**Kick-off: folding quadcopter with a thermal camera**

Our client sells inspection equipment online to roof and solar surveyors, mapping firms and fire brigades. They need a quadcopter that one person carries in a rucksack, unfolds by hand and flies minutes later. It travels by parcel, and a loose arm or a knocked camera comes back as a return, so it must pass the client's carton drop test. Plan for 20,000 a year.

What it has to do:

- Folded and complete, it fits a case compartment of 260 x 160 x 160 mm.
- It weighs at most 1.4 kg ready to fly and lifts a further 0.75 kg strapped under its belly, up to 2.0 kg at take-off. There, full thrust is at least 1.3 times the weight.
- It hovers for 36 minutes without payload. The battery is changed by hand and stays under 100 Wh, so that it may travel on passenger aircraft.
- It shows a thermal picture of 640 x 512 pixels and a daylight picture of at least 40 megapixels, both steady in flight. The view turns 40° up, 120° down and 90° to either side, and stays level when the aircraft banks 40°.
- It knows its position to a few centimetres. Some customers fly without that receiver, so it comes off without tools.
- It senses obstacles ahead, behind, above, below and on both sides.
- It lands in the dark, with 15 lux on the ground from 2 m, and shows which way it faces.
- Its arms stay open at full motor torque. A hand pushing 30 N sideways at a motor, against the end of the arm's travel, does no damage.
- It works outdoors in dry weather, on dusty sites. Memory card and data cable are reached without tools.

The maker moulds plastics and light metal and assembles electronics. Its tools open with straight pulls and slides only, and assembly is by hand at benches.

**Design reasoning**

**What 36 minutes and 160 mm ask for**

At 1.25 kg each rotor carries 1.25 x 9.81 / 4 = 3.1 N. At 2.0 kg it carries 4.9 N. I size for 7.4 N.

Three lithium-polymer cells of 3.85 V and 7.1 Ah hold 82 Wh, so 36 minutes allows 136 W. With 229 mm propellers, ideal hover power is 17 W a rotor, or 68 W in all. That leaves half the budget for blade, motor and electronics losses. Propellers this large must fold, and so must their arms.

| Choice | Taken | Alternative, and why it loses |
|---|---|---|
| Rotors | 229 mm, on folding arms | Fixed arms with folding blades: in 160 mm, motors 27 mm across stand at most 133 mm apart, which also limits the propellers. Ideal power rises to 68 x 229 / 133 = 117 W, which leaves 19 W for all losses |
| Folded arms | Front pair high, rear pair low, crossing on each flank | All at one height: motors 170 mm apart fold 106 mm blades towards each other, so the tips overlap by 42 mm and clash |
| Camera head | In a bay under the nose | Under the belly: the hanging stack needs 72 mm where 18 exist, so 143 mm of height becomes 197 |
| Arm hold | Sprung cam with detents | Friction hinge: it can stop anywhere short of open |

The front motor seats lie 84 mm above the floor, the rear ones 33. Folded, the rear hubs end at 62 mm, about 2 mm below the nose. Tall legs under the front motors and short feet under the rear ones let the aircraft stand folded or open.

**Arms that stay open**

The front arms are 145 mm long and swing 107°; the rear ones are 140 mm and swing 112°. One hinge cartridge serves all four: a steel post with a 12 mm journal, a spring and two face cams. Each end of travel stops short of its detent, so the spring presses the arm against a moulded shoulder.

With the arm at its shoulder, the spring gives 34 N/mm x 2.4 mm = 82 N. On 30° flanks, with greased friction, it takes at least 82 x tan 37° x 4.8 mm = 0.3 N m to move the arm off, against a motor peak of 0.16 N m.

A hand's 30 N makes 30 x 0.145 = 4.35 N m. The front shoulder ends about 11 mm from the hinge axis, so it takes at least 395 N. The frame is therefore glass-filled PBT, and the shells around it carry little.

**Rotors**

I estimate 0.04 N m at 5,800 rpm in hover. Torque follows thrust, so 7.4 N needs 0.04 x 7.4 / 3.1 = 0.10 N m, the motor's rating. Drive is direct. Two 683 bearings carry a 3 mm shaft, and a clip below the lower one takes the lift.

Propellers press down and twist off. Mounts and hubs are handed, and a key keeps a propeller off the wrong motor.

**A head that hangs still**

Yaw, roll and pitch each have a flat direct-drive motor, because gear backlash would show in the picture. Each gives 8 mN m continuously and 20 at peak. To reach 200°/s in 0.05 s (70 rad/s²), the loads need about:

- pitch: 0.10 kg x (16 mm)² x 70 = 1.8 mN m
- roll: 0.12 kg x (20 mm)² x 70 = 3.4 mN m
- yaw: 0.15 kg x (25 mm)² x 70 = 6.6 mN m

The yaw arm passes 30 mm above the roll axis, just over the head's corners at full pitch and roll. Cast lugs and pins end each range.

Four silicone bellows carry the gimbal, two upright and two lying across. At an estimated 0.8 N/mm along and 0.4 across, they give 1.6 to 2.4 N/mm. Under 0.15 kg that is 16 to 20 Hz, well below the rotors' 97 Hz.

**Pieces at 20,000 a year**

This volume pays for moulds and dies. They ask for drafted faces and even walls: 1.4 mm in the shells, 1.6 mm in the frame.

| Pieces | Material | Process and what it asks |
|---|---|---|
| Middle frame | PBT-GF30 | Injection moulded; slides form the flanks |
| Upper shell, nose underside, belly cover, dome | PC-ABS | Injection moulded |
| Arms, arm covers, mounts, hubs, blades | PA6-GF30 | Injection moulded; the outer two fifths of each blade taper to 0.3 mm only at the trailing edge |
| Legs, feet | PA6 | Injection moulded, hollow |
| Battery tray and lid | PC-ABS V0 | Injection moulded, welded ultrasonically |
| Visor, faceplate, lenses | PC | Injection moulded |
| Hinge posts; cams | 42CrMo4; 420 stainless | Metal injection moulded |
| Bell caps; motor bases | 7075; 6061 | Turned from bar, for bearing and shaft fits |
| Carrier, yaw arm, fork, camera housing, heat sink | A380 | Die cast, then drilled |
| Dampers | Silicone | Moulded round a pin |

Bought in are the cells, motor windings and magnets, gimbal motors, bearings, the 640 x 512 thermal core, a 48-megapixel camera, twelve vision cameras, the blower and the antennas. Steel and turned pieces lie outside the maker's trades and must be bought in too. That every tool opens with straight pulls and slides isn't shown yet and has to be worked out.

**Wires through moving joints**

Each arm carries three motor wires and a lamp pair; the front arms add an antenna lead. An opening arm draws 19 mm of loom, which a loose bight inside the body supplies.

The gimbal leads pass through 4 mm hollow shafts and lie in covered channels between them. The main board hangs under the battery deck with a cast heat sink and a blower, which exhausts through three slots in each flank.

**Building and opening it**

1. Fit the navigation board and upper shell to the frame, then the front arms.
2. Close the nose from below and add the rear arms.
3. Fit the motor board and solder the looms to its underside.
4. Add cooler, main board and belly cover.
5. Hang the gimbal, plug it in and close the slotted cover.
6. Fit the dome and slide in the battery.

The gimbal comes out after four screws and a pull on its front dampers. An arm is slower: its soldered joints lie behind the cooler.

**Check against the brief**

- Folded size: met, 230 x 144 x 143 mm in 260 x 160 x 160. The rear blades set the width.
- Mass: met, 1.25 kg of 1.4. Loaded, 2.0 kg leaves nothing for strap points, whose weight must be saved too.
- Payload: lift to be tested, strapping not met. With 0.75 kg each rotor carries 4.9 N of its 7.4, but the body has no points for a strap. On the ground only 17 mm is free under the belly, and a strapped load can cover the downward sensors and the landing lamp. The middle frame needs strap points that keep a load clear of them all; their place and strength have to be worked out. The buyer must say how long and how thick the load is, as sensors and lamp leave a gap of about 40 mm at most, and the legs can grow by at most 160 - 143 = 17 mm.
- Thrust: 4 x 7.4 / 19.6 = 1.5 times the weight, to be tested. At 9,000 rpm a 900 rpm/V motor needs 10 V before losses, so a low pack gives less. The 1.3 times asked still takes 10 x √(6.4 / 7.4) = 9.3 V; how low the pack may run has to be worked out.
- Hover time: not met. 82 / 136 = 36 minutes, but to an empty pack with no landing reserve. The 136 W is to be tested. The flight controller lands the aircraft on a reserve, which the cells must hold beyond the 82 Wh, still under 100. Its size has to be worked out, the pack, already full of cells, enlarged together with its bay, and the weight this adds saved elsewhere, as the loaded aircraft already weighs 1.25 + 0.75 = 2.0 kg.
- Battery: met, 82 Wh of 100, released by two side buttons with the front arms open. Folded, the arms cover them.
- Pictures: met for pixel counts; steadiness to be tested.
- View: travel met, at 45° up, 135° down, 100° to each side and 45° of roll. A front leg stands in the picture near 84° of pan, inside the 90° asked. This stays open: the leg must move, or the buyer say whether it may show.
- Position: accuracy to be tested. Removal met, with two thumbscrews.
- Obstacles: all six directions covered by camera pairs; range to be tested.
- Night landing: 90 lm in a 70° beam gives about 20 lux at 2 m, to be tested. Lamps are red in front and green behind.
- Arms: holding met, 0.3 against 0.16 N m. The 30 N push is to be tested.
- Card and data cable: card met, cable not for every plug. Soft doors give access with the rear arms open. Folded, the arms cover them. Doors alone would open on a bare board edge, so the main board carries a microSD slot behind the right one and a USB-C socket behind the left. A nail pushes the card, and it springs out. The socket's middle lies 3.2 mm below the frame, so cable plugs may be up to 6.4 mm high. USB-C allows 6.5, so the socket must sit lower or the frame be notched above it.
- Carton drop: to be tested. The bay has recesses for a transport guard, which isn't in the model yet. The detents hold a folded motor with 0.3 / 0.145 = 2 N. Its 33 g of windings and magnets alone exceed that at about 6 times gravity, so the packing must hold the arms.
- Dust: to be tested, as the cooling slots are open. Whether they need a filter has to be worked out.

Other trade-offs:

- Nothing seals out rain.
- The hinge has 0.2 mm of play at the journal and 0.1 at the pin above it, 10.2 mm apart at most. A motor could rise by up to 0.15 / 10.2 x 145 = 2.1 mm.
- The pitch caps pass the carrier by only 1 mm at the yaw stops.
- Battery current turns the compass by an estimated 2° in hover.

The model below still lacks what payload, hover time, view, data cable and carton drop call for above. All hold up its release.

design.py (build123d, millimetres) builds the pieces and their assembly, and ends with product, the parts list, where each made piece names the folder of its shop programs. Its other words: bodies: what moves as one, the first standing still; joins: how the copies of a body hold; joints: a tree, each at 0 in the pose drawn; stops: copies that meet at the end of a range; followers: pushed along until they touch; springs: their two ends; cables: drawn only; order: each copy with the way it comes from, and how far; show: about six seconds of the product at work; yearly: how many are made in a year; spec: the ratings, loads, sizes and flows of such a product; drives: what moves each axis; tools: tool points with their payload; balances: it walks, flies, swims or balances. Part 1 of 5:

FILE: design.py
"""Folding thermal camera quadcopter with an RTK dome, standing folded. x to its left, y aft, z up."""
import math
from bisect import bisect
from functools import cache
from itertools import accumulate

from build123d import *


# ---------------------------------------------------------------- sizes: fuselage
WALL, GAP, DRAFT = 1.4, 0.1, 0.7
LEAN, CORNER_R, ROOT_R = 3, 0.8, 0.4  # edges on which a mould shuts; inside corners of walls and of ribs
PILOT, CLEAR, WELL, BOSS = 1.6, 2.3, 4.2, 4.6  # for 2 mm thread-forming screws
SMALL_PILOT, SMALL_CLEAR = 1.35, 1.9  # for 1.7 mm and M1.6 screws
NOSE_SEAM, TOP_SEAM, BELLY_SEAM = 76, 86, 34
FLANK, FRAME_FRONT, FRAME_REAR, FRAME_WALL = 30, -27, 91, 1.6
DECK, BAY_HALF, BULKHEAD_TOP = 55, 27.6, 68
# Rows: place along the body, half width, bottom, top, fullness of the section.
NOSE = [(-111.5, 2, 75, 77.5, 2.4), (-111, 9, 72.5, 81.5, 2.5), (-110, 14.5, 70.5, 84.5, 2.6), (-108, 21, 68, 87.7, 2.8), (-105.5, 27, 66.5, 90, 2.9),
        (-103, 32, 65.5, 91.3, 3), (-100.5, 36, 64.5, 92, 3), (-97, 38.5, 64, 92.6, 3), (-88, 41, 63.3, 93.4, 3), (-72, 43, 63, 94.6, 3),
        (-55, 43.5, 63, 96.5, 3.2), (-40, 43.5, 63, 98.5, 3.1), (-25, 39, 63.5, 100.7, 2.6), (-12, 34, 64, 102.5, 2.3), (2, 31.5, 64, 103.5, 2.2)]
SPINE = [(-12, 31, 70, 111, 2.4), (0, 31, 70, 111, 2.5), (25, 31, 70, 109.6, 2.9), (55, 31, 70, 109.3, 3.1), (78, 31, 70, 109.3, 3.1), (FRAME_REAR + 1, 30.8, 70, 107.8, 3)]
BELLY = [(-39, 28.5, 19.6, 40, 3.6), (-27, 29.6, 18.7, 40, 3.8), (-10, 30, 18, 40, 4), (20, 30, 17.7, 40, 4), (52, 30, 18.2, 40, 4), (70, 29.5, 19.8, 40, 3.8),
         (82, 28, 22, 40, 3.5), (88, 26, 25, 40, 3.2), (90.5, 24, 29, 40, 3)]
SHOULDER = [(50, -42.5, 0), (30.5, -28.3, 5), (30.5, 4, 0), (50, 4, 0)]  # scallop in which the front arm lies
BROW_FOOT, BROW_LEAN = -9, 12  # the step that carries the top grille
GRILLE = (22, 104.5, 109.2, 99, 101.4)  # half width; lower and upper edge in the middle and at the ends
GRILLE_PITCH = 2.2
BULGE_HALF, BULGE_FRONT, BULGE_REAR, BULGE_CORNER, BULGE_TOP, BULGE_BOTTOM = 43, 63.5, 92.5, 11, 55.5, 25.5
FAIRING = [(21, 49.5, 10), (BULGE_HALF, 72.5, 14)]  # how the upper bulge runs out into the flank
CHEEK_FRONT = -39
GIMBAL_BAY = [(28.2, -20, 0), (28.2, -40, 6), (26.8, -49, 20), (29.3, -72, 40), (27.5, -94.5, 19)]
BAY_ROOF, BAY_STEP, BAY_SHELF, CHANNEL = 84.2, -56, 66.3, 13
BAY_RECESS = (-76, -70, 72, 0.55)  # for the gimbal guard: from y, to y, top, depth; open below
EYE_X, EYE_FRONT, EYE_BACK, EYE_D, EYE_RING = 30, -105.8, -98.3, 14.9, 12.4
EYE_LIP = [(25.5, -106), (27, -103, 2), (32, -99.9, 8), (39, -98.6), (39, -106)]  # under each barrel the skin ends on a land of 0.6
VISOR = [(13.5, 73.8, 4), (26.5, 69.6, 0), (31, 69.6, 0), (31, 82.4, 0), (26.5, 82.4, 0), (16, 79.2, 20)]
WINDOW_D, CAMERA_D, CAMERA_LENGTH, CAMERA_LIP, WINDOW_T = 10.8, 8, 6, 0.6, 0.6
CAMERA_FLAT = 3  # clocks a camera in its seat, so that the image rows of a pair are parallel
POD_D, POD_BLEND = 13.6, 1.2
TOP_EYES, TOP_EYE_Z = (40, 80), 110.6
SIDE_EYES, SIDE_EYE_X, SIDE_EYE_Z = (31, 72), 31.5, 99.5
DOWN_EYES = ((2.5, 17.3), (78, 19.6))  # y and z
REAR_EYE_X, REAR_EYE_Z = 13, 41.5
SONAR, SONAR_D, SONAR_Z, SONAR_LENGTH = (11.3, -11), 10, 18.8, 6.5
SONAR_SLEEVE_D, SONAR_MOUTH, SONAR_LIP, SONAR_SEAT = 11.6, 8.2, 0.8, 5
LANDING_LAMP_Y, LANDING_LAMP_D, LANDING_LAMP_Z = 53, 12, 18
LENS_HEIGHT, LENS_CROWN, LENS_R = 7.2, 3.6, 4.5
LANDING_BOARD, LANDING_LEADS = [(-9, -15.5), (9, -15.5), (9, 6.5), (-9, 6.5)], [(-7.2, -7.4), (-7.2, -9.2)]
SEAM_LEDGE, NECK_LEDGE, LEDGE_FOOT = 30.95, 30.45, 81.5  # the flank swells under the upper shell: at the spine, at the neck, and from where
TONGUE, TONGUE_HEIGHT, TONGUE_ENDS = (28, 29.3), 1.6, (-6, 75)  # inside the shell's edge
CLIPS, CLIP_LENGTH, CLIP_BARB, CLIP_HEIGHT, BEAD_HEIGHT = (4, 34, 62), 8, 0.45, 3.2, 0.9
GROOVES, VENTS, VENT_SILL, VENT_TOP = (9, 19, 29, 39, 49), (36, 44, 52), 35.4, 42.6
CREASE = (12, 53, 56.3, 0.35)  # along the flank, under the grooves: from y, to y, height, depth
DOOR, DOOR_BACK, DOOR_SEAT = (-6, 13, 27), 28.5, 28.8  # from y, to y, sill
DOOR_Y = (DOOR[0] + DOOR[1]) / 2
TETHER_Y, TETHER_W, TETHER_Z, BARB_W, ANCHOR_X, DOOR_TRAVEL, PORT_SHIFT = DOOR_Y + 7.7, 1.5, (27.1, 27.9), 3.2, 27.1, 7, 1.5
NOSE_SCREWS, NOSE_SCREW_SEAT = ((33, -89), (33.5, -57.5)), 74.4
LUG_T = 1.6
BELLY_SCREWS, BELLY_SCREW_SEAT, BELLY_BOSS_TOP = ((20, -18.5), (21, 47)), 22, 30
TAIL_SCREW, ARCH_FRONT, ARCH_Z, LATCH_NOTCH = (10.5, 84.5), 76.8, 95.8, 80
COVER_ARC = ((27, -26.6), (0, -17.6))
LEDGE_Z, LEDGE_FRONT, LEDGE_HALF = 23.2, -28.7, 23
COVER_SCREW, COVER_SCREW_SEAT, RETAINER_SCREW, RETAINER_T = (12, -26), 20.5, (7.7, -21.5), 0.5
SLOT_COUNT, SLOT_PITCH, SLOT_W = 14, 2.8, 1.4

# ---------------------------------------------------------------- sizes: boards and cooling, all
MOTOR_BOARD_Z, MOTOR_BOARD_T = 46, 1.6
MOTOR_BOARD = [(-20.5, -14.5), (-13, -14.5), (-13, -24.5), (13, -24.5), (13, -14.5), (20.5, -14.5), (20.5, 43.6), (-20.5, 43.6)]
MOTOR_BOARD_SCREWS = ((17.3, -9.5), (17.3, 39.8))
MAIN_BOARD_Z, MAIN_BOARD_T = 28, 1.2
MAIN_BOARD = [(-27, -15), (-5, -15), (-5, -25), (5, -25), (5, -15), (27, -15), (27, 43.6), (-27, 43.6)]
STACK_SCREWS = ((23.6, -11), (23.6, 28))
SINK_Z, SINK_T, FIN_TOP, FIN_PITCH, FIN_FRONT, FIN_REAR, FIN_STAGGER = 33.4, 1.6, 42.7, 4.5, 19, 42.5, 2.9
DUCT, DUCT_TOP, DUCT_WALL = [(15.7, 17.1), (15.7, 31.2, 1), (28.1, 31.2), (28.1, 55.4), (23.7, 55.4, 2), (23.7, 44.2, 1)], 43.9, 1
CHIP_Y, CHIP_W, CHIP_T, GAP_PAD = 27, 15, 1.5, 0.6
BLOWER_Y, BLOWER_W, BLOWER_T, BLOWER_HOLE = 2, 30, 7, 12
NAV_BOARD_Z, NAV_SCREWS, PATCH_Y, PORT_Y = 90.2, ((12.5, -47), (12.5, -32)), -31, -51
PHASE_X, BRIDGE_ROWS, BRIDGE_PITCH, PHASE_HOLE, LINK_Y = 13.4, (-4, 17), 7, 3.4, 39.8
LAMP_PADS, LAMP_PAD_PITCH, LAMP_LEADS = ((11.2, -16.6), (13.2, 40.4)), 1.8, 3
EYE_PLUGS = [(13.2, -5.6), (-13.2, -5.6), (13.2, -0.8), (-13.2, -0.8), (13.2, 4), (13.2, 8.8), (-13.2, 4), (-13.2, 8.8), (-4, 13.6), (4, 13.6), (15, 28), (-15, 28)]  # one for each vision camera
IMU_PLUG, WIRE_PLUGS = (22.4, 21.6), {"navigation": (-14.6, -11.8), "blower": (22.5, 17), "landing lamp": (-22.6, 17), "sonar": (0, -11), "antenna": (6, -5.2)}
FLEX_PLUG_H, COAX_PLUG_H, LINK_PLUG_H, SIDE_PLUG_H, UPRIGHT_PLUG_H, PLUG_MOUTH = 0.8, 1.25, 2, 2.9, 6.3, 2.6  # mated; the last three are those of JST SH
RIBBON_PLUG_H, RIBBON_PADDLE, RETAINER_PAD = 1.5, 0.7, (9, 3.6, 3)  # Molex SlimStack 0.5; the soft pad is squeezed by 0.4
NAV_BOARD, NAV_PLUG_Y, COMPASS_PLUG_Y = [(-16, -56), (16, -56), (16, -20), (-16, -20)], -23.4, -52.6
COMPASS_Y, COMPASS_Z, COMPASS_PEG, COMPASS_BOARD = -101.5, 82, 6.2, [(-8.6, -4), (8.6, -4), (8.6, 4), (-8.6, 4)]  # in the tip of the nose, far from the battery's current
COMPASS_LEADS = [(1.8 * (k - 1.5), 2.4) for k in range(4)]
THIN_BOARD = 1.0
IMU_Y, IMU_W, IMU_PAD = 60, 20, 3
CONTACT_Y, CONTACT_Z, CONTACT_HALF, CONTACT_HOLE, BLADES = -21, 62.5, 10, 1.6, (-7.5, -4.5, -1.5, 1.5, 4.5, 7.5)
CONTACT_BACK, CONTACT_GAP, CONTACT_RIB, PACK_STOP = -24, 0.4, 6, 17.7

# ---------------------------------------------------------------- sizes: arms and hinges
FRONT_HINGE, FRONT_MOTOR, FRONT_SWING = (32, -40.5, 73), (42.5, 104, 84), -107
REAR_HINGE, REAR_MOTOR, REAR_SWING = (32, 74.5, BELLY_SEAM), (41, -65.5, 33), 112
BEAM_OFFSET, KNUCKLE, SHIM_T, ROOT_TOP, POCKET_TOP, SEAT_TOP = 4, 9, 0.8, 12.6, 13, 15.3
ROOT = [(0, -KNUCKLE), (6.6, -6.1), (15, -0.4), (21, -0.4), (21, KNUCKLE), (0, KNUCKLE)]
BEAM_START = [(12.2, -3), (17, 11)]  # slanted face on which the deep part of an arm begins
ARM_WALL, COVER_WALL, COVER_START = 1.6, 1.2, 13.6
# Rows: from the hinge, half width, bottom, top, seam; heights from the floor of the hinge pocket.
FRONT_BEAM = [(10, 5.3, -1, 22, 4), (60, 5.2, 0.3, 21, 4), (105, 5.1, 1.3, 19.8, 4), (114, 5.3, 1.3, 18.8, 4), (122, 6.2, 0.6, 14, 4), (129, 8, -0.5, 10.9, 4), (138, 11, -1, 10.5, 4)]
REAR_BEAM = [(10, 5.3, -5, 14.5, -1.5), (60, 5.2, -5.3, 12.8, -1.7), (98, 5.1, -5.5, 11.2, -2), (108, 5.3, -6.3, 9.5, -2.8), (117, 6.2, -9, 3.5, -5.3), (124.5, 8, -11.8, -1.1, -7.6), (133.5, 11, -13, -1.5, -8.5)]
CUP_D, CUP_HEIGHT, CUP_ROOM, CUP_RECESS, CUP_FLOOR = 27, 12.5, 24, 1.5, 3.2
BOLT_CIRCLE = 17
LAMP_W, LAMP_TOP, LAMP_BOTTOM, LAMP_BOARD_X = 11.5, -3.4, -9.9, 9
LAMP_BOARD = [(-4.5, -2.9), (4.5, -2.9), (4.5, 2.9), (-4.5, 2.9)]
LEG_TOP_D, LEG_TIP_D, FOOT_TIP_D, LEG_LEAN, FOOT_LEAN, LEG_SCREW_SEAT = 12.4, 7.6, 9, 1.6, 1.3, -10.8
# The hinge cartridge and the yoke that carries it
JOURNAL_D, JOURNAL_PLAY, JOURNAL_DRAFT, POST_BORE, PIN_D, FLANGE_T, POST_BOTTOM, SPRING_SEAT, HINGE_SCREW = 12, 0.2, 0.55, 10.1, 5, 1.6, -4.4, -3.2, (-11.7, 3.2)
NAV_DECK = (18.6, -50.5, -29)  # half width, front, rear
GIRDER, GIRDER_END, GIRDER_TOP, CROSS_RIB_FEET = (24.6, 27.5), -18.3, 92.5, (75.5, 77.5)
CAM_D, CAM_FLATS, CAM_Z, CAM_T, CAM_TOP, CAM_PLAY, CAM_GRIP, CAM_EAR, EAR_SLOT_Z = 11.6, 10, 5.5, 2, 11, 0.14, 0.08, 4.3, 4.4
LOBE_HEIGHT, LOBE_LAND, LOBE_ANGLE, LOBE_R, LOBE_BAND = 1.1, 0.5, 30, 4.8, (3.6, 5.65)  # land and angle hold at the radius LOBE_R
OVERTRAVEL = 7  # by so much each end of the swing stops short of its detent; an open front arm by 12
DETENT = REAR_SWING + 2 * OVERTRAVEL
CAM_TURN = 90 + OVERTRAVEL - DETENT / 2
LOBE_RISE = LOBE_R * math.tan(math.radians(LOBE_ANGLE))
LOBE_SPREAD = LOBE_LAND / 2 / LOBE_R + LOBE_HEIGHT / LOBE_RISE
CAM_LIFT = LOBE_RISE * (LOBE_SPREAD - math.tan(math.atan(LOBE_SPREAD) - math.radians(OVERTRAVEL)))
CAM_FACE = CAM_Z + CAM_T + CAM_LIFT
HINGE_SPRING = dict(wire=1.4, outer=9.6, active_coils=2, free_length=11.1, fitted_length=CAM_Z - SPRING_SEAT)

# ---------------------------------------------------------------- sizes: motors and propellers, from the top of the cup
SEAT_GRIP, SEAT_LEAD, LEAD_HOLE, CAP_BORE, CAP_HUB, CAP_NOSE, CLIP_GROOVE = 0.01, 0.2, 3.5, 2.98, 4, 2.15, (2.3, 0.65)
BASE_D, BASE_TOP, TUBE_D, STATOR_Z, STATOR_TOP, STATOR_D = 22, 1.8, 9, 3.4, 13.4, 22
SHAFT_D, BEARING_D, BEARING_W, THRUST_SHIM, SHAFT_END = 3, 7, 3, 0.2, -3.4
BELL_D, YOKE_BORE, BELL_BOTTOM, BELL_RIM, CAP_TOP, CAP_TOP_D, CAP_CEILING = 27, 25.4, 0.5, 14.2, 17.6, 21.6, 14.8
SPIGOT_D, SPIGOT_TOP, MOUNT_SCREW_R, BELL_VENT_R, BELL_VENT_W, BELL_VENT_HALF, BELL_VENTS = 6, 26.5, 7.9, 10.3, 2.5, 17, (45, 135, 225, 315)
MOUNT_D, MOUNT_FLOOR, MOUNT_SEAT, MOUNT_TOP, CLAW_TOP, LUG_BOTTOM, LUG_TOP, LUG_W, BAYONET = 20.5, 18.6, 19, 20.6, 21.9, 19.6, 20.7, 3.6, 48
HUB_D, BAR_BOTTOM, BAR_TOP, PLATE_BOTTOM, PLATE_TOP, PIVOT_R, RIVET_D = 11.2, 23, 24.4, 27.2, 29, 8.5, 3
RIVET_HEAD, RIVET_TAIL, RIVET_WASHER = (4.2, 0.7), (3.3, 0.35), (2.2, 5, 0.3)
RIVET_STEM, RIVET_BORE, WAVE_HEIGHT, KEY_ANGLE, KEY_BOTTOM, SPIGOT_PLAY = 2.15, 1.4, 0.4, 128, 21.5, 0.06
PROP_SPRING = dict(wire=0.7, outer=8.2, active_coils=2, free_length=8.4, fitted_length=5)
COLLAR_D, COLLAR_TOP = PROP_SPRING["outer"] - 2 * PROP_SPRING["wire"] + 0.08, CAP_TOP + 1  # the spring's end coil grips it
BLADE_ROOT_D, BLADE_ROOT_T = 7.6, PLATE_BOTTOM - BAR_TOP - WAVE_HEIGHT
BLADE_Z = PLATE_BOTTOM - BLADE_ROOT_T / 2
# Stations: from the pivot, leading and trailing edge across, their heights, thickness, and that of the trailing edge, which is blunt only near the root, where the air is slow.
BLADE = [(2, 2.4, -2.4, 0, 0, 2, 1.3), (5.5, 3, -3.4, 0.15, -0.3, 2.1, 1.2), (11, 4.6, -6.2, 1, -2, 2.2, 1), (20, 6.8, -10, 1.9, -4.2, 2.1, 1), (33, 8.6, -14.3, 2.4, -5.7, 1.9, 1),
         (48, 9.5, -17, 2.5, -5.2, 1.8, 0.6), (64, 9, -14, 2.4, -3, 1.6, 0.3), (80, 7.6, -10.2, 2.2, -1.3, 1.4, 0.3), (93, 5.5, -7, 1.9, -0.4, 1.25, 0.3), (101.5, 2.6, -5, 1.4, 0.1, 1.15, 0.3),
         (106, -1, -3.8, 0.8, 0.3, 1, 0.3)]
BLADE_WALL, BLADE_TAPER = 0.9, 1  # the least wall that fills, and the width in which it tapers to the trailing edge
BLADE_NOSE = 0.15  # the share of the chord at which a section is thickest
FRONT_FOLD, REAR_FOLD = (-100, -94.5), (83.5, 78.3)  # where the outer and the inner blade of a left rotor point
BLADE_LEAD, BLADE_LAG = 119, 115  # how far a blade swings from straight out, until it meets the hub

# ---------------------------------------------------------------- sizes: battery
PACK_HALF, PACK_FRONT, PACK_REAR, PACK_BOTTOM, PACK_SEAM, PACK_TOP, PACK_WALL = 27.3, -17, 110, DECK + 0.05, 66, 93.5, 1.3
PACK_FLOOR, LIP_TOP = PACK_BOTTOM + PACK_WALL, PACK_SEAM + 1.2
CELL, CELL_FRONT = (40.5, 111, 11.3), -7.4  # the largest that a cell may be
CELL_STOPS, CELL_STOP_TOP, CELL_PLAY, THERMISTOR_Y = (6, 55), 84, 0.2, 25
SPREADER, SPREADER_T, SPREADER_BEND, SWITCH_PAD = (25.6, -15.2, 62, 79.6), 0.8, 5.3, (-19.4, -4.4, 0.5)  # half width, front, rear, top; the pad from x, to x, thick
PARTITION = (-9.95, -8.45, 18, 79)  # between board and cell tabs: front, back, half width and top of its upper part
PACK_BOARD_Y, PACK_BOARD = -11.2, [(-22, 0), (22, 0), (22, 30), (-22, 30)]
SOCKET_ROW, TAB_ROW, TABS, BUTTON_PADS, BUTTON_WIRES = CONTACT_Z - PACK_BOTTOM - PACK_WALL, 26.5, (16, 5.5, -5.5, -16), (20, 14.2), (-3.2, -1.6, 0, 1.6, 3.2)
LATCH_Y, LATCH_Z, LATCH_W, LATCH_TOP, STEM_TOP, LATCH_PAD, LATCH_TRAVEL = 85.5, 77.5, 9, 90, 88, 1.2, 1.9
HOOK_Y, HOOK_LENGTH, HOOK_HEIGHT, LATCH_RIB, LATCH_BORE_END, LATCH_TAIL, LATCH_PLATE_TOP = 69, 3.5, 6, 22.4, 28.6, 101, 83
HOOK_BOTTOM, HOOK_TOP = LATCH_Z - HOOK_HEIGHT / 2, LATCH_Z + HOOK_HEIGHT / 2  # level with the spring and the middle of the button
LATCH_INSIDE = LATCH_RIB + LATCH_TRAVEL + 0.1
LATCH_SPRING = dict(wire=0.45, outer=5, active_coils=4, free_length=9.3, fitted_length=LATCH_BORE_END - LATCH_RIB)
BUTTON_D, THERMISTOR_PADS = 12, (25.6, 27.4)

# ---------------------------------------------------------------- sizes: RTK module
DOME_Y, DOME_TOP, DOME_FOOT, DOME_D, DOME_DRAFT, DOME_WALL = -79.5, 143, 84, 51, 3.2, 1.3
DOME_SLOT_Z, EAR_TOP, THUMB, THUMB_PAD = 107.3, 95, (31, -72), 92.8
EAR_FLOAT = 0.3  # each way, across the body, in the right ear
DOME_TAIL = (12, -45, 111)  # half width, end, top
DOME_BASE_Z, RTK_BOARD_Z, RTK_BOARD_D, DOME_SCREW_R, DOME_SCREW_ANGLES = 98.2, 103, 45.4, 19.8, (30, 150, 270)
KNOB_D, KNOB_HEIGHT, KNOB_FLUTES = 9.2, 10, 16

# ---------------------------------------------------------------- sizes: gimbal
YAW_Y, PITCH_Y, GIMBAL_Z = -76, -84, 34
GIMBAL_MOTOR_D, GIMBAL_ROTOR_D, GIMBAL_ROTOR_T, GIMBAL_STATOR_T, STATOR_FLAT, STATOR_NOTCH = 17.6, 16, 5, 3, 8.25, 7
ROTOR_BOLT_R, STATOR_BOLT_R, HOLLOW_SHAFT, BOLT_WELL = 3.9, 5.6, 4, 11.6  # the small plugs of the leads pass through the shafts
GIMBAL_MOTOR_T = GIMBAL_ROTOR_T + GIMBAL_STATOR_T
DRUM_D, YAW_DRUM_D, CAST_WALL = 20.4, 21.6, 1.5
YAW_RANGE, ROLL_RANGE, PITCH_UP, PITCH_DOWN = 100, 45, 45, 135
YAW_PIN_R, YAW_PIN_D, YAW_LUG, ROLL_LUG, PITCH_PIN_R, PITCH_PIN_D = 12.5, 2.6, 2.4, (11.5, 2.3), 11.7, 2.2  # end stops
NOTCH_W, TIP_FLOOR, PITCH_SEAT = 4, 26.9, 19.8
# The leads lie in channels of the yaw arm and the fork, under flush covers
SKIN, ELBOW_WAY, ELBOW_REBATE, ELBOW_GUSSET, ELBOW_TOP, DRUM_WAY = 0.8, (1.6, 3.1), 3, 6, 68.4, (7, 11.1)  # way: half width and depth; in the drum, from and to radius
FORK_WAY, FORK_WAY_TOP, FORK_WAY_END, FORK_COVER_END, TIP_WINDOW = 1.8, 2, -76.6, -75.6, (7.2, 8.7, 1.8)  # window: from and to radius, half height
YAW_ARM_Z, YAW_SEAT = 64, 67  # over the corners of the head, however it is pitched and rolled
CARRIER_Z = YAW_SEAT + GIMBAL_MOTOR_T
FORK_FRONT, ROLL_SEAT, FORK_INSIDE, FORK_OUTSIDE, TIP_OUTSIDE, FORK_HALF, CAP_T = -62, -58, 23.3, 26.6, 28.7, 5.5, 1.8
ROLL_DRUM_END = ROLL_SEAT + GIMBAL_MOTOR_T + CAST_WALL + 1.3
DAMPER_D, DAMPER_NECK, DAMPER_WALL, DAMPER_LENGTH = 8.5, 6, 0.6, BAY_ROOF - CARRIER_Z - CAST_WALL
FRONT_DAMPER, REAR_DAMPER, SWAY = (17.5, -81), (10.4, -33.7, 29.3), 1.6  # the carrier may sway so far before it meets the bracket
HEAD_HALF, HEAD_HEIGHT, HEAD_FRONT, HEAD_REAR, HEAD_WALL, BEZEL_FRONT = 22.8, 32.4, -97, -68, 1.3, -101
FACE_HALF, FACE_HEIGHT, THERMAL_X, VISIBLE_X, THERMAL_OPENING, VISIBLE_OPENING = 19.2, 22.6, -4.5, 13.8, 20, 7.5
HEAD_CORNER, BEZEL_CORNER, BEZEL_RIM, BAFFLE_STEP = 3.8, 2.2, 0.9, (1.45, 1.3)
HEAD_SCREW_Y, HEAD_SCREW_ZS, HEAD_SCREW_SEAT = -74.8, (GIMBAL_Z + 10.5, GIMBAL_Z - 10.5), 20.85
HEAD_BOSS, HEAD_LEDGE, AXLE_D, PITCH_BEARING = 18.15, -73.1, 8, (12, 3.5, 13.6, 0.8)  # bearing: outside, width, flange and its thickness
CORE_BACK, CORE_SCREW, HEAD_BOARD_Y = -76.5, 7.5, -72.6
HEAD_BOARD = [(-14.5, -10.5), (14.5, -10.5), (14.5, 10.5), (-14.5, 10.5)]
HEAD_PLUGS = {"lead": (9, 5.6), "thermal": (-10, 0), "visible": (9.6, -6.4)}
LEAD_PLUG_H = 0.7  # JAE WP7, mated; end first, its plug on a paddle of 3 x 0.9 passes the shafts and the fork's window

# ---------------------------------------------------------------- features
ALONG = {"x": Plane.YZ, "y": Plane.XZ, "z": Plane.XY}  # an outline across x is drawn in (y, z), across y in (x, z)
LENGTHWISE = Plane((0, 0, 0), (0, 1, 0), (0, 0, 1))


def tan(degrees):
    return math.tan(math.radians(degrees))


def polar(r, degrees):
    return r * math.cos(math.radians(degrees)), r * math.sin(math.radians(degrees))


def plane(axis, at):
    return ALONG[axis].offset(-at if axis == "y" else at)


def outline(points, inset=0.0):
    """A closed wire through corners (u, v) or (u, v, radius), drawn inset further in."""
    p, n = [Vector(q[0], q[1]) for q in points], len(points)
    hand = math.copysign(1, sum(p[k - 1].cross(p[k]).Z for k in range(n)))
    corners = []
    for k in range(n):
        a, b = (p[k] - p[k - 1]).normalized(), (p[(k + 1) % n] - p[k]).normalized()
        turn, middle = math.atan2(a.cross(b).Z, a.dot(b)), (a + b).normalized()
        at = p[k] + Vector(-middle.Y, middle.X) * (hand * inset / math.cos(turn / 2))
        r = max(points[k][2] - inset * math.copysign(1, turn * hand), 0.1) if len(points[k]) > 2 and points[k][2] else 0
        leg = r * abs(math.tan(turn / 2))
        corners.append((at - a * leg, at + (b - a).normalized() * (r / math.cos(turn / 2) - r), at + b * leg) if r else (at, None, at))
    edges = []
    for (start, crown, end), following in zip(corners, corners[1:] + corners[:1]):
        edges += [Edge.make_three_point_arc(start, crown, end)] if crown else []
        edges += [Edge.make_line(end, following[0])] if (end - following[0]).length > 1e-6 else []
    return Wire(edges)


def prism(points, a, b, draft=0.0, axis="z", inset=0.0):
    """An outline extruded from a to b along an axis; it narrows toward b by the draft."""
    first = plane(axis, a) * outline(points, inset)
    if not draft:
        return Solid.extrude(Face(first), plane(axis, b).origin - plane(axis, a).origin)
    return Solid.make_loft([first, plane(axis, b) * outline(points, inset + abs(b - a) * tan(draft))], ruled=True)


def rect(u0, u1, v0, v1, r=0.0):
    return [(u0, v0, r), (u1, v0, r), (u1, v1, r), (u0, v1, r)]


def block(x0, x1, y0, y1, z0, z1, r=0.0, draft=0.0):
    return prism(rect(x0, x1, y0, y1, r), z0, z1, draft)


def peg(u, v, a, b, d, draft=0.0, axis="z"):
    """A round boss or hole from a, where it is d across, to b."""
    start, way = plane(axis, a).from_local_coords((u, v)), (plane(axis, b).origin - plane(axis, a).origin).normalized()
    base = Plane(start, Vector(1, 1, 1).cross(way).cross(way), way)
    return Solid.make_cone(d / 2, d / 2 - abs(b - a) * tan(draft), abs(b - a), base) if draft else Solid.make_cylinder(d / 2, abs(b - a), base)


def pilot(x, y, a, b):
    """A tapered hole for a thread-forming screw."""
    return peg(x, y, a, b, PILOT + GAP, 0.8)


def spun(profile, inset=0.0):
    """A profile (radius, z) revolved about z."""
    return Solid.revolve(Face(Plane.XZ * outline(profile, inset)), 360, Axis.Z)


def tube(bore, d, z0, z1):
    return spun(rect(bore / 2, d / 2, z0, z1))


def symmetric(half):
    return [*half, *((-q[0], *q[1:]) for q in half[::-1])]


def pairs(places):
    return [(side * x, *rest) for x, *rest in places for side in (1, -1)]


def both(*shapes):
    return [*shapes, *(s.mirror(Plane.YZ) for s in shapes)]


def join(*shapes):
    add(list(shapes))


def cut(*shapes):
    add(list(shapes), mode=Mode.SUBTRACT)


def trim(shape):
    add(shape, mode=Mode.INTERSECT)


def creases(solid):
    """The edges at which a solid's faces meet at an angle."""
    faces = {}
    for face in solid.faces():
        for edge in face.edges():
            faces.setdefault(edge, []).append(face)
    return ShapeList(e for e, f in faces.items() if len(f) == 2 and f[0].normal_at(e @ 0.5).get_angle(f[1].normal_at(e @ 0.5)) > 20)


def rounded(solid, r, end, axis=Axis.Z):
    """A solid with the rim of its first (0) or last (-1) face along an axis rounded."""
    return solid.fillet(r, solid.faces().sort_by(axis)[end].edges())


def section(x, half, z0, z1, n, mid, slope, side):
    """A full-bodied section across X: above (side 1) or below (-1) its widest line mid, or both (0); it leans in by the draft."""
    if not side:
        return Wire([section(x, half, z0, z1, n, mid, slope, s).edges().filter_by(GeomType.BSPLINE)[0] for s in (1, -1)])
    high = (z1 if side > 0 else z0) - mid
    lean, turns = min(slope * abs(high), 0.6 * half), [k * math.pi / 400 for k in range(401)]
    rise = [abs(math.sin(t)) ** (2 / n) if 0 < k < 400 else 0 for k, t in enumerate(turns)]
    fine = [Vector(x, (half - lean * r) * math.copysign(abs(math.cos(t)) ** (2 / n), math.cos(t)), mid + high * r) for t, r in zip(turns, rise)]
    run = [0, *accumulate((b - a).length for a, b in zip(fine, fine[1:]))]
    spots = [(bisect(run, s := run[-1] * k / 16) - 1, s) for k in range(1, 16)]
    points = [fine[0], *(fine[i] + (fine[i + 1] - fine[i]) * ((s - run[i]) / (run[i + 1] - run[i])) for i, s in spots), fine[-1]]
    ways = [Vector(0, -lean, way * high).normalized() * (run[-1] / 16) for way in (1, -1)]
    return Wire([Edge.make_spline(points, ways, parameters=list(range(17)), scale=False), Edge.make_line(fine[-1], fine[0])])


def even(rows, count):
    """Rows at even steps, on curves that pass through the given ones and never overshoot them."""
    steps = [math.hypot(b[0] - a[0], max(abs(v - u) for u, v in zip(a[1:4], b[1:4]))) for a, b in zip(rows, rows[1:])]
    rates = [[(v - u) / h for u, v in zip(a, b)] for a, b, h in zip(rows, rows[1:], steps)]
    slopes = [rates[0], *([2 * p * q / (p + q) if p * q > 0 else 0 for p, q in zip(a, b)] for a, b in zip(rates, rates[1:])), rates[-1]]
    out = []
    for i in range(count):
        s, k = i * sum(steps) / (count - 1), 0
        while k < len(steps) - 1 and s > steps[k]:
            s, k = s - steps[k], k + 1
        t, h = s / steps[k], steps[k]
        out.append([(1 + 2 * t) * (1 - t) ** 2 * a + t * (1 - t) ** 2 * h * p + t * t * (3 - 2 * t) * b + t * t * (t - 1) * h * q for a, b, p, q in zip(rows[k], rows[k + 1], slopes[k], slopes[k + 1])])
    return out


def half_body(rows, side, at, count=22, draft=1.5):
    """A smooth solid through rows (x, half width, bottom, top, fullness, widest line), on one side of that line."""
    return Solid.make_loft([at * section(*r, tan(draft), side) for r in even(rows, count)])


def brow(inset=0.0):
    """All that lies ahead of the step in the spine."""
    foot = BROW_FOOT + inset
    return prism([(foot - 26 * tan(BROW_LEAN), TOP_SEAM - 26), (foot + 34 * tan(BROW_LEAN), TOP_SEAM + 34), (-40, TOP_SEAM + 34), (-40, TOP_SEAM - 26)], -40, 40, axis="x")


@cache
def nose_loft(side, wall=0.0):
    """Nose and neck above the seam, below it or both; with a wall, the room inside."""
    rows = []
    for y, half, z0, z1, n in NOSE:
        share, back = min(1, half / 36) * wall, wall * min(1, max(0, (-92 - y) / 10))
        rows.append((y + back, half - share, z0 + share, z1 - share, n, NOSE_SEAM - side * (wall > 0) * 0.6))
    return half_body(rows, side, LENGTHWISE, 28)


def scallops(side, wall=0.0):
    level = TOP_SEAM if side > 0 else FRONT_HINGE[2]
    return both(prism(SHOULDER, level - side * 14, level + side * 26, -9, inset=14 * tan(9) - wall))


@cache
def nose(side, wall=0.0):
    """The nose with the scallops behind its shoulders."""
    return nose_loft(side, wall).cut(*scallops(side, wall))


@cache
def spine(wall=0.0):
    rows = [(y + (y > FRAME_REAR) * wall, half - wall, z0, z1 - wall, n, TOP_SEAM - 1 - wall) for y, half, z0, z1, n in SPINE]
    return half_body(rows, 1, LENGTHWISE, 12).cut(brow(wall))


@cache
def belly(wall=0.0):
    rows = [(y - wall * (y < -30 or y > 85), half - wall, z0 + wall, z1, n, BELLY_SEAM + wall / 2) for y, half, z0, z1, n in BELLY]
    return half_body(rows, -1, LENGTHWISE, 24)


@cache
def bulge(side, wall=0.0):
    """The wide tail that holds the rear hinges, above or below the belly seam."""
    end = (BULGE_TOP if side > 0 else BULGE_BOTTOM) - side * wall
    with BuildPart() as p:
        with BuildSketch(Plane.XY.offset(BELLY_SEAM - side * wall / 2)):
            add(Face(outline(symmetric([*(FAIRING if side > 0 else [(BULGE_HALF, BULGE_FRONT, BULGE_CORNER)]), (BULGE_HALF, BULGE_REAR, BULGE_CORNER)]), wall)))
        extrude(amount=end - BELLY_SEAM + side * wall / 2, taper=1)
        fillet(p.faces().sort_by(Axis.Z)[-1 if side > 0 else 0].edges(), 7.5 - wall)
    return p.part.solid()


def arm_layout(front):
    """Hinge, motor, swing, length and heading of a left arm; in an arm's own frame x runs along it and y outboard."""
    hinge, motor, swing = (FRONT_HINGE, FRONT_MOTOR, FRONT_SWING) if front else (REAR_HINGE, REAR_MOTOR, REAR_SWING)
    length = math.sqrt(math.dist(hinge[:2], motor[:2]) ** 2 - BEAM_OFFSET ** 2)
    heading = math.degrees(math.atan2(motor[1] - hinge[1], motor[0] - hinge[0]) + math.atan2(BEAM_OFFSET, length) * (1 if front else -1))
    return hinge, motor, swing, length, heading


def arm_place(front, side):
    hinge, _, _, _, heading = arm_layout(front)
    return Location((side * hinge[0], hinge[1], hinge[2]), (0, 0, heading if side > 0 else 180 - heading))


def on_left_arm(front, shape):
    """A shape of the arm's own frame, laid at the left hinge."""
    return arm_place(front, 1) * (shape.mirror(Plane.XZ) if front else shape)


def swung(points, front=True):
    """Points of an arm's own frame, with the arm open."""
    return [tuple(Vector(u, v).rotate(Axis.Z, abs(arm_layout(front)[2])))[:2] for u, v, *_ in points]


def pocket(front, clear=0.03, top=POCKET_TOP):
    """The room that an arm's root sweeps; its two straight walls are the stops."""
    fan = [(0, 0), ROOT[1], [a + 0.8 * (b - a) for a, b in zip(*ROOT[1:3])], (24, -1.6), polar(30, 60), *swung([(24, KNUCKLE), (0, KNUCKLE)], front)]
    return [on_left_arm(front, s) for s in (prism(fan, 0, top, DRAFT, inset=-clear), peg(0, 0, 0, top, 2 * (KNUCKLE + 0.4 + clear), DRAFT))]


def camera_seat(place):
    """Recess and keyed hole for a vision camera and its window; z points out of the shell."""
    depth = -CAMERA_LENGTH - 4
    hole = peg(0, 0, 0, depth, CAMERA_D + 0.3, 0.6).cut(block(-6, 6, CAMERA_FLAT + 0.07, 6, 0, depth, draft=-0.6))
    return [place * peg(0, 0, -CAMERA_LIP - WINDOW_T, 4, WINDOW_D + GAP, -1), place * hole]


def facing(at, way):
    return Location(Plane(at, z_dir=way))


def looking(at, way):
    """The place of a vision camera: its flat lies on top, or aft if it looks up or down."""
    return Location(Plane(at, Vector(0, abs(way[2]), 1 - abs(way[2])).cross(Vector(way)), way))


EYES = {
    "front": [looking((x, EYE_FRONT, NOSE_SEAM), (0, -1, 0)) for x in (EYE_X, -EYE_X)],
    "top": [looking((0, y, TOP_EYE_Z), (0, 0, 1)) for y in TOP_EYES],
    "side": [looking((s * SIDE_EYE_X, y, SIDE_EYE_Z), (s, 0, 0)) for s in (1, -1) for y in SIDE_EYES],
    "down": [looking((0, y, z), (0, 0, -1)) for y, z in DOWN_EYES],
    "rear": [looking((x, BULGE_REAR + 0.8, REAR_EYE_Z), (0, 1, 0)) for x in (REAR_EYE_X, -REAR_EYE_X)],
}


# ---------------------------------------------------------------- fuselage
def visor_outline(clear=0.0, front=-115):
    return prism(symmetric(VISOR), front, EYE_BACK, axis="y", inset=-clear)


def visor_notch():
    return [visor_outline(0.05), *both(peg(EYE_X, NOSE_SEAM, -115, EYE_BACK + 0.05, EYE_D + GAP, axis="y"))]


def grille_band(y0, y1, grow=0.0):
    half, low, high, end_low, end_high = GRILLE
    edges = [[(-half, end_low - grow), (0, low - grow), (half, end_low - grow)], [(half, end_low - grow), (half + 1.4 + grow, end_low + 1), (half, end_high + grow)],
             [(half, end_high + grow), (0, high + grow), (-half, end_high + grow)], [(-half, end_high + grow), (-half - 1.4 - grow, end_low + 1), (-half, end_low - grow)]]
    return Solid.extrude(plane("y", y0) * Face(Wire([Edge.make_three_point_arc(*e) for e in edges])), (0, y1 - y0, 0))


def arm_gap(end, grow=0.0):
    """Where an open front arm leaves the nose, from just beyond the seam up or down to an end; its edges lean in."""
    seam = NOSE_SEAM - FRONT_HINGE[2]
    return both(on_left_arm(True, prism(swung(rect(2, 24, -6, KNUCKLE + 0.7)), seam - math.copysign(1, end - seam), end, LEAN, inset=-grow)))


def shell_relief(grow=0.0):
    """What the upper shell leaves free from the front hinges aft, below the top seam."""
    return [prism(rect(-50, 50, -48.2, 100), 70, TOP_SEAM + grow, DRAFT, inset=-grow), *arm_gap(POCKET_TOP + grow, grow)]


def behind_tail():
    return prism([(FRAME_REAR + 0.95, TOP_SEAM), (FRAME_REAR + 0.65, 114), (99, 114), (99, TOP_SEAM)], -40, 40, axis="x")


def latch_notch(grow=0.0):
    return prism([(LATCH_NOTCH - (LATCH_TOP + 1 - 80) * tan(LEAN), 80), (99, 80), (99, LATCH_TOP + 1), (LATCH_NOTCH, LATCH_TOP + 1, 1.5)], -35, 35, axis="x", inset=-grow)


def shell_beads():
    """Inside the shell's left edge, under the barbs of the frame's clips."""
    crest, top = TONGUE[1] - CLIP_BARB + 0.05, TOP_SEAM + BEAD_HEIGHT
    return [prism([(crest + 0.4, TOP_SEAM), (crest + 1.1, TOP_SEAM), (crest + 1.1, top), (crest, top), (crest, top - 0.2)], y - CLIP_LENGTH / 2 + 0.5, y + CLIP_LENGTH / 2 - 0.5, axis="y") for y in CLIPS]


@cache
def make_upper_shell():
    with BuildPart() as p:
        join(nose(1), spine())
        join(block(-9.5, 9.5, TOP_EYES[0] - 10, TOP_EYES[1] + 9.5, TOP_EYE_Z - 2.6, TOP_EYE_Z, 9.4, 48))
        join(*both(*(peg(y, SIDE_EYE_Z, SIDE_EYE_X, 17, POD_D, -3, "x") for y in SIDE_EYES)))
        fillet(p.edges(Select.NEW), POD_BLEND)
        room = spine(WALL).solid()
        cut(nose(1, WALL), room.fillet(WALL / 2, [e for e in creases(room) if e.center().Y < 0 and e.center().Z > TOP_SEAM]))
        cut(block(-20, 20, -2, 6, 80, 100))
        inside = [peg(x, y, NOSE_SEAM + LUG_T * (y > -70), 99, BOSS, -DRAFT) for x, y in pairs(NOSE_SCREWS)]
        inside += [peg(x, y, THUMB_PAD - 6.5, 99, 7, -DRAFT) for x, y in pairs([THUMB])]
        inside += [block(-36, 36, y - 0.6, y + 0.6, 104, low, draft=DRAFT) for y, low in ((-92, 87.5), (-63, 91.5))]
        inside += both(peg(COMPASS_PEG, COMPASS_Y, COMPASS_Z + THIN_BOARD, 99, 2.8, -DRAFT))
        join(*(s for shape in inside for s in (shape & nose(1, WALL / 2)).solids()))
        join(*both(peg(COMPASS_PEG, COMPASS_Y, COMPASS_Z + THIN_BOARD, COMPASS_Z - 0.4, SMALL_CLEAR - GAP, 2)))
        tail = [prism([(FRAME_REAR - 0.5, PACK_TOP + 0.6), (FRAME_REAR + 1.3, PACK_TOP + 0.6), (FRAME_REAR + 1.3, 112), (FRAME_REAR - 0.7, 112)], -35, 35, axis="x")]
        tail += both(block(12.35, 13.65, 8, 30, 110, PACK_TOP + 0.3, draft=0.55))  # ribs that hold the battery down
        join(*(s for shape in tail for s in (shape & spine(WALL / 2)).solids()))
        fillet([e for e in p.edges(Select.NEW) if e.center().Y < FRAME_REAR and e.center().Z > PACK_TOP + 1], WALL / 2)
        join(*(s for x, y in pairs([TAIL_SCREW]) for s in (peg(x, y, ARCH_Z + FRAME_WALL, 112, BOSS, -DRAFT) & spine(WALL / 2)).solids()))
        join(*(peg(x, y, THUMB_PAD, THUMB_PAD - 3, 6.4, -3) for x, y in pairs([THUMB])))
        cut(*shell_relief(), behind_tail())
        join(*both(*shell_beads()))
        cut(*visor_notch())
        cut(grille_band(BROW_FOOT - 1, BROW_FOOT + 7, 0.05))
        cut(*(s for place in EYES["top"] + EYES["side"] for s in camera_seat(place)))
        cut(block(-5, 5, PORT_Y - 2.2, PORT_Y + 2.2, 92, 100, 1.5))  # accessory port
        cut(*(pilot(x, y, NOSE_SEAM, NOSE_SEAM + 9.4) for x, y in pairs(NOSE_SCREWS)), *(peg(x, y, THUMB_PAD + 2, THUMB_PAD - 5.5, 4) for x, y in pairs([THUMB])))
        cut(*(pilot(x, y, ARCH_Z + 1, ARCH_Z + 9) for x, y in pairs([TAIL_SCREW])), latch_notch())
    return p.part


def bay_plan(grow=0.0):
    return prism(symmetric(GIMBAL_BAY), BELLY_SEAM - 1, 90, DRAFT, inset=-grow)


@cache
def gimbal_bay(grow=0.0):
    """The hollow under the nose: deep over the yaw motor, a channel for the carrier, shelves under the hinges; its corners are round on both sides of the wall."""
    shelves = both(rounded(prism(rect(CHANNEL, 40, BAY_STEP, -10, 4), BAY_SHELF + grow, 95, -DRAFT - 4, inset=grow), CORNER_R + WALL - grow, 0))
    roof = prism([(-100, BAY_ROOF + grow), (-62, BAY_ROOF + grow, 10), (-32, BAY_SHELF + 0.6 + grow, 6), (-10, BAY_SHELF + 0.6 + grow), (-10, 99), (-100, 99)], -45, 45, axis="x")
    bay = bay_plan(grow).cut(*shelves, roof).solid()
    return bay.fillet(CORNER_R + grow, [e for e in creases(bay) if e.bounding_box().min.Z > BAY_SHELF - GAP and e.bounding_box().min.Y < FRAME_FRONT + 6])


def bulkhead(way, shift=0.0):
    """All that lies behind (way 1) or ahead of (-1) the frame's front face, which leans forward."""
    face = [(FRAME_FRONT + shift + (TOP_SEAM - z) * tan(0.6), z) for z in (0, 130)]
    return prism([*face, (way * 150, 130), (way * 150, 0)], -90, 90, axis="x")


def hinge_relief(grow=0.0):
    """What the nose underside leaves free for the front hinges."""
    return [*both(block(19, 50, -48 - grow, 0, FRONT_HINGE[2] - 0.2 - grow, 90)), *arm_gap(-0.2 - grow, grow)]


def nose_room():
    """The trough between the lower skin and the wall of the gimbal bay."""
    room = (nose_loft(-1, WALL).cut(gimbal_bay(WALL)) & block(-60, 60, -120, FRAME_FRONT + 1, 50, 90)).solid()
    roots = [e for e in creases(room) if e.bounding_box().max.Z < BAY_SHELF + WALL - 0.3 and e.center().Y < FRAME_FRONT + 0.9]
    return room.fillet(CORNER_R, roots).cut(*scallops(-1, WALL))

@cache
def make_nose_underside():
    cheek = [(FRAME_FRONT + 2, BELLY_SEAM), (CHEEK_FRONT, BELLY_SEAM), (CHEEK_FRONT - 1, 64.5, 11), (CHEEK_FRONT - 16, 65.5), (CHEEK_FRONT - 16, 68), (FRAME_FRONT + 2, 68)]
    front, rear, top, depth = BAY_RECESS
    with BuildPart() as p:
        join(nose(-1), prism(cheek, -35, 35, axis="x") & block(-FLANK - 0.1, FLANK + 0.1, -70, 0, 69, BELLY_SEAM - 1, draft=DRAFT))
        cut(nose_room())
        inside = [peg(x, y, NOSE_SEAM, 60, WELL + 2.4, -DRAFT) for x, y in pairs(NOSE_SCREWS)]
        inside += both(bay_plan(WALL + depth) & block(20, 35, front - WALL, rear + WALL, top + WALL, 55, draft=-2))
        join(*(s for shape in inside for s in (shape & nose(-1, WALL / 2)).solids()))
        join(*(gimbal_bay(WALL) & block(-40, 40, -100, -20, NOSE_SEAM - 0.5, 90)).solids())
        cut(gimbal_bay(), bulkhead(1, -GAP))
        cut(*hinge_relief())
        cut(*visor_notch())
        cut(*both(prism(EYE_LIP, NOSE_SEAM, 60, -DRAFT)))
        cut(*(s for x, y in pairs(NOSE_SCREWS) for s in (peg(x, y, NOSE_SCREW_SEAT, 60, WELL, -DRAFT), peg(x, y, 70, 80, CLEAR))))
        cut(*(peg(x, y, BAY_ROOF - 1, BAY_ROOF + 3, DAMPER_NECK) for x, y in pairs([FRONT_DAMPER])))
        cut(*both(bay_plan(depth) & block(20, 35, front, rear, top, 55, draft=-2)))
    return p.part


def hinge_pad(z0, z1, draft=DRAFT):
    """The two screw bosses of a hinge, in one."""
    x, y = HINGE_SCREW
    return prism(rect(x - BOSS / 2, x + BOSS / 2 - 0.4, -y - BOSS / 2, y + BOSS / 2, 2), z0, z1, draft)


def hinge_seat(front):
    """Wall round the knuckle, stop for the open arm, top plate and screw bosses of a left hinge."""
    x, y, z = arm_layout(front)[0]
    top = SEAT_TOP if front else DECK - 1.45 - z
    stop = [(-6, -11.3, 3), (2, -13.6), (6.5, -14.6), (7.3, -11.8)] if front else [(-4.5, -11.4, 3), (6, -16), (10, -13), (4.5, -4.5)]
    plan = [(u, v if front else -v, *r) for u, v, *r in [(4.5, 4.5, 4), (-2.6, 11), (-2.6, 14.5), (-7.8 if front else -7, 14.5), (-11.2, 6, 5), (-11.2, -6, 5), *stop]]
    if front:
        seat = Pos(x, y, z) * prism(plan, 0, top, DRAFT).cut(prism([(4.9, top + 0.1), (7.6, top - 1.8), (7.6, top + 0.1)], -16, 6, axis="y"))
    else:
        seat = (Pos(x, y, z) * prism(plan, top, 0, DRAFT)) & bulge(1, 0.7)
    return [*seat.solids(), Pos(x, y, z) * hinge_pad(top - 0.9 * front, 0)]


def girder():
    """Ties a front hinge seat to the flank, over the loom."""
    level, (inside, outside) = TOP_SEAM + 0.5, GIRDER
    web = prism([(-50, level), (-50, level + 1.6), (-38, GIRDER_TOP, 8), (GIRDER_END - 3.5, GIRDER_TOP, 3), (GIRDER_END - 0.05, level)], inside - 1, outside + 1, axis="x")
    return [web & block(inside + 0.05, outside, -60, 0, level, 99, draft=DRAFT), block(inside - 0.3, outside + 0.95, FRAME_FRONT + 0.5, GIRDER_END + 0.3, DECK - 0.5, level + 0.1, draft=0.55)]


def navigation_deck():
    """Two ribs under it carry the rotors' lift from hinge to hinge."""
    level, half = FRONT_HINGE[2] + POCKET_TOP, NAV_DECK[0]
    ribs = [(FRONT_HINGE[1] + s * HINGE_SCREW[1], foot) for s, foot in zip((1, -1), CROSS_RIB_FEET)]
    with BuildPart() as p:
        join(block(-half, *NAV_DECK, level, level + WALL, 2))
        join(*(block(-half, half, y - 1, y + 1, level, foot, draft=DRAFT) for y, foot in ribs))
        fillet([e for e in p.edges().filter_by(Axis.X) if abs(e.center().Z - level) < GAP and NAV_DECK[1] + 1 < e.center().Y < NAV_DECK[2] - 1], 1.5 * ROOT_R)
    return p.part


def loom_notch(front, grow=0.0):
    return on_left_arm(front, prism(rect(6.5, 11.7, -14, 0), -1, 8 + grow, LEAN, inset=-grow))


def hinge_holes(front):
    x, y, z = arm_layout(front)[0]
    holes = [peg(0, 0, 1, SEAT_TOP + 0.5, PIN_D + GAP), *(pilot(HINGE_SCREW[0], s * HINGE_SCREW[1], 0, 7.5) for s in (1, -1))]
    holes += [peg(HINGE_SCREW[0], s * HINGE_SCREW[1], 22, 8.6, 2.4, 0.8) for s in ((1, -1) if front else (-1,))]
    holes = [Pos(x, y, z) * s for s in holes]
    if not front:  # cored out round the boss of the pin
        over_arm = peg(x, y, z + 12, DECK, 2 * KNUCKLE, 1).fuse(on_left_arm(False, prism(swung(rect(0, 24, -4, KNUCKLE - 0.3), False), 12, DECK - z, 1)))
        holes += [(over_arm & bulge(1, FRAME_WALL + 0.45)).cut(peg(x, y, z + 11, DECK, PIN_D + 3, -1)), peg(x, y, z + 12, DECK - 2, PIN_D, 1)]
    return [*holes, loom_notch(front)]


def bay_mouth(end=FRAME_REAR + 5):
    """The flared mouth of the battery bay, under its arch."""
    return prism(symmetric([(BAY_HALF + 0.35, DECK - 0.02, 1), (BAY_HALF + 0.35, ARCH_Z - 0.15, 7.5)]), ARCH_FRONT - 0.2, end, -DRAFT, "y")


def flank_windows(grow=0.0):
    """Air outlets and the window for the battery's hook, in the left flank."""
    vents = [[(y - 1.9, VENT_SILL, 0.9), (y + 0.7, VENT_SILL, 0.9), (y + 1.9, VENT_TOP, 0.9), (y - 0.7, VENT_TOP, 0.9)] for y in VENTS]
    hook = rect(HOOK_Y - 0.4, HOOK_Y + HOOK_LENGTH + GAP, HOOK_BOTTOM - 0.4, HOOK_TOP + 0.4)
    return [prism(points, BAY_HALF - 0.2, 33, axis="x", inset=-grow) for points in (*vents, hook)]


def seam_ledge():
    """The top of the left flank: the ledge on which the shell stands, the tongue behind its edge, and three clips with square barbs."""
    (inside, outside), (front, rear), half, barb = TONGUE, TONGUE_ENDS, CLIP_LENGTH / 2, TOP_SEAM + BEAD_HEIGHT + 0.03
    swell = lambda x: [(inside + 0.5, LEDGE_FOOT), (outside, LEDGE_FOOT), (x + 0.02, TOP_SEAM - 0.9), (x, TOP_SEAM), (inside + 0.5, TOP_SEAM)]
    tongue = [(inside, TOP_SEAM), (outside, TOP_SEAM), (outside - 0.3, TOP_SEAM + TONGUE_HEIGHT), (inside + 0.05, TOP_SEAM + TONGUE_HEIGHT)]
    clip = [(inside, TOP_SEAM), (outside - CLIP_BARB, TOP_SEAM), (outside - CLIP_BARB, barb), (outside, barb), (outside, barb + CLIP_BARB + 0.25),
            (outside - 0.65, TOP_SEAM + CLIP_HEIGHT), (inside + 0.05, TOP_SEAM + CLIP_HEIGHT)]
    ends = [front, *(y + way * (half + 1.5) for y in CLIPS for way in (-1, 1)), rear]
    return [prism(swell(NECK_LEDGE), FRAME_FRONT + 2, BROW_FOOT, axis="y"), prism(swell(SEAM_LEDGE), BROW_FOOT, LATCH_NOTCH - 0.4, axis="y"),
            *(prism(tongue, y0, y1, axis="y") for y0, y1 in zip(ends[::2], ends[1::2])), *(prism(clip, y - half, y + half, axis="y") for y in CLIPS)]


@cache
def make_middle_frame():
    under, inner, nose_deck = DECK - FRAME_WALL, FLANK - FRAME_WALL, FRONT_HINGE[2] + POCKET_TOP
    lug_x, lug_y = NOSE_SCREWS[1]
    with BuildPart() as p:
        join(prism(symmetric([(FLANK, FRAME_FRONT - 2), (FLANK, FRAME_REAR, 1)]), BELLY_SEAM, TOP_SEAM, DRAFT), bulge(1))
        cut(bulkhead(-1), rounded(block(-BAY_HALF, BAY_HALF, FRAME_FRONT + 2.1, 120, DECK, 90, 1, -0.55), CORNER_R, 0), block(-24, 24, -30, -20, BULKHEAD_TOP, 90, 0, -0.55))
        cut(rounded(block(-inner, inner, FRAME_FRONT + 2, 75, BELLY_SEAM - 1, under, 1.3, 0.55), CORNER_R, -1), bulge(1, FRAME_WALL + 0.5))
        # arch over the mouth of the battery bay
        roof = ARCH_Z + FRAME_WALL
        hoop = prism(symmetric([(FLANK - 0.75, TOP_SEAM - 1), (FLANK - 1, roof, 9)]), ARCH_FRONT - 1, LATCH_NOTCH + 1, axis="y")
        join(hoop & block(-40, 40, ARCH_FRONT, LATCH_NOTCH, TOP_SEAM - 2, 99, draft=DRAFT), block(-13.4, 13.4, ARCH_FRONT + 1, TAIL_SCREW[1] + 3.5, ARCH_Z - 0.3, roof, 1.5))
        cut(bay_mouth(), *both(prism([(LATCH_NOTCH, PACK_SEAM - 0.4, 1.5), (99, PACK_SEAM - 0.4), (99, 99), (LATCH_NOTCH - 0.35, 99)], 13.5, 35, axis="x")))
        # front yoke: two hinge seats with their stops and lugs, and the deck of the navigation board
        join(*both(*hinge_seat(True), *hinge_seat(False)))
        join(*both(block(lug_x - 3, lug_x + 3, lug_y - 3, lug_y + 6.4, NOSE_SEAM, NOSE_SEAM + LUG_T, 1.5)))
        join(navigation_deck(), *(peg(x, y, nose_deck - 1, NAV_BOARD_Z, BOSS, DRAFT) for x, y in pairs(NAV_SCREWS)))
        cut(*both(*pocket(True), *pocket(False)))
        cut(*both(*hinge_holes(True), *hinge_holes(False), block(GIRDER[1] - 0.1, 40, -33.5, -24, TOP_SEAM, 95)))
        join(*both(*girder()))
        join(*both(*seam_ledge()))
        # bosses under the deck
        hanging = [(x, y, MOTOR_BOARD_Z + MOTOR_BOARD_T) for x, y in pairs(MOTOR_BOARD_SCREWS)] + [(x, y, SINK_Z + SINK_T) for x, y in pairs(STACK_SCREWS)] + [(x, y, BELLY_BOSS_TOP) for x, y in pairs(BELLY_SCREWS)]
        join(*(peg(x, y, z, under + 0.5, BOSS - 0.3, -0.75) for x, y, z in hanging))
        join(*both(*(block(x, inner + 0.5, y - 0.6, y + 0.6, under + 0.5, DUCT_TOP + 0.3 if y > VENTS[0] else BELLY_SEAM + 2, draft=0.55) for x, y in (*STACK_SCREWS, BELLY_SCREWS[1]))))
        join(*(peg(x, REAR_EYE_Z, BULGE_REAR + 0.8, BULGE_REAR - 1, POD_D - 0.6, -10, "y") for x in (REAR_EYE_X, -REAR_EYE_X)))
        cut(*(pilot(x, y, z, min(z + 7.5, DECK - 0.8)) for x, y, z in hanging), *(pilot(x, y, NAV_BOARD_Z, nose_deck - 3) for x, y in pairs(NAV_SCREWS)))
        cut(*(peg(x, y, DECK + 1, z + 9, 2.5, 0.8) for x, y, z in hanging if z < 40))
        # way for the looms and the contact block, which the deck holds behind and two ribs in front; two more ribs stop the battery
        cut(block(-16.5, 16.5, FRAME_FRONT + 2.5, PACK_FRONT - CONTACT_GAP + 0.05, under - 1, DECK + 1, 1), block(-8.4, 8.4, CONTACT_Y, PACK_FRONT + 4, under - 1, DECK + 1, 0.5))
        join(*both(*(block(x - 0.75, x + 0.75, FRAME_FRONT + 1, end, under + 0.3, PACK_SEAM, draft=0.55) for x, end in ((CONTACT_RIB, CONTACT_BACK - 0.02), (PACK_STOP, PACK_FRONT + 0.1)))))
        cut(*both(peg(lug_x, lug_y, 70, 80, CLEAR), peg(*TAIL_SCREW, ARCH_Z - 1, 99, CLEAR), peg(*TAIL_SCREW, under - 2, DECK + 1, 5)), *(s for place in EYES["rear"] for s in camera_seat(place)))
        # flanks: grooves, crease, air outlets, windows for the battery hooks
        cut(*both(*(prism([(y - 3.8, 61), (y + 1.2, 61), (y + 6, 81), (y + 1, 81)], FLANK - 0.85, 33, -20, "x") for y in GROOVES)))
        front, rear, z, depth = CREASE
        skin = FLANK - (z - BELLY_SEAM) * tan(DRAFT)
        cut(*both(prism([(skin - depth, z), (skin + depth, z - 2 * depth), (skin + depth, z + 7)], front, rear, axis="y")))
        cut(*both(*flank_windows()))
    return p.part
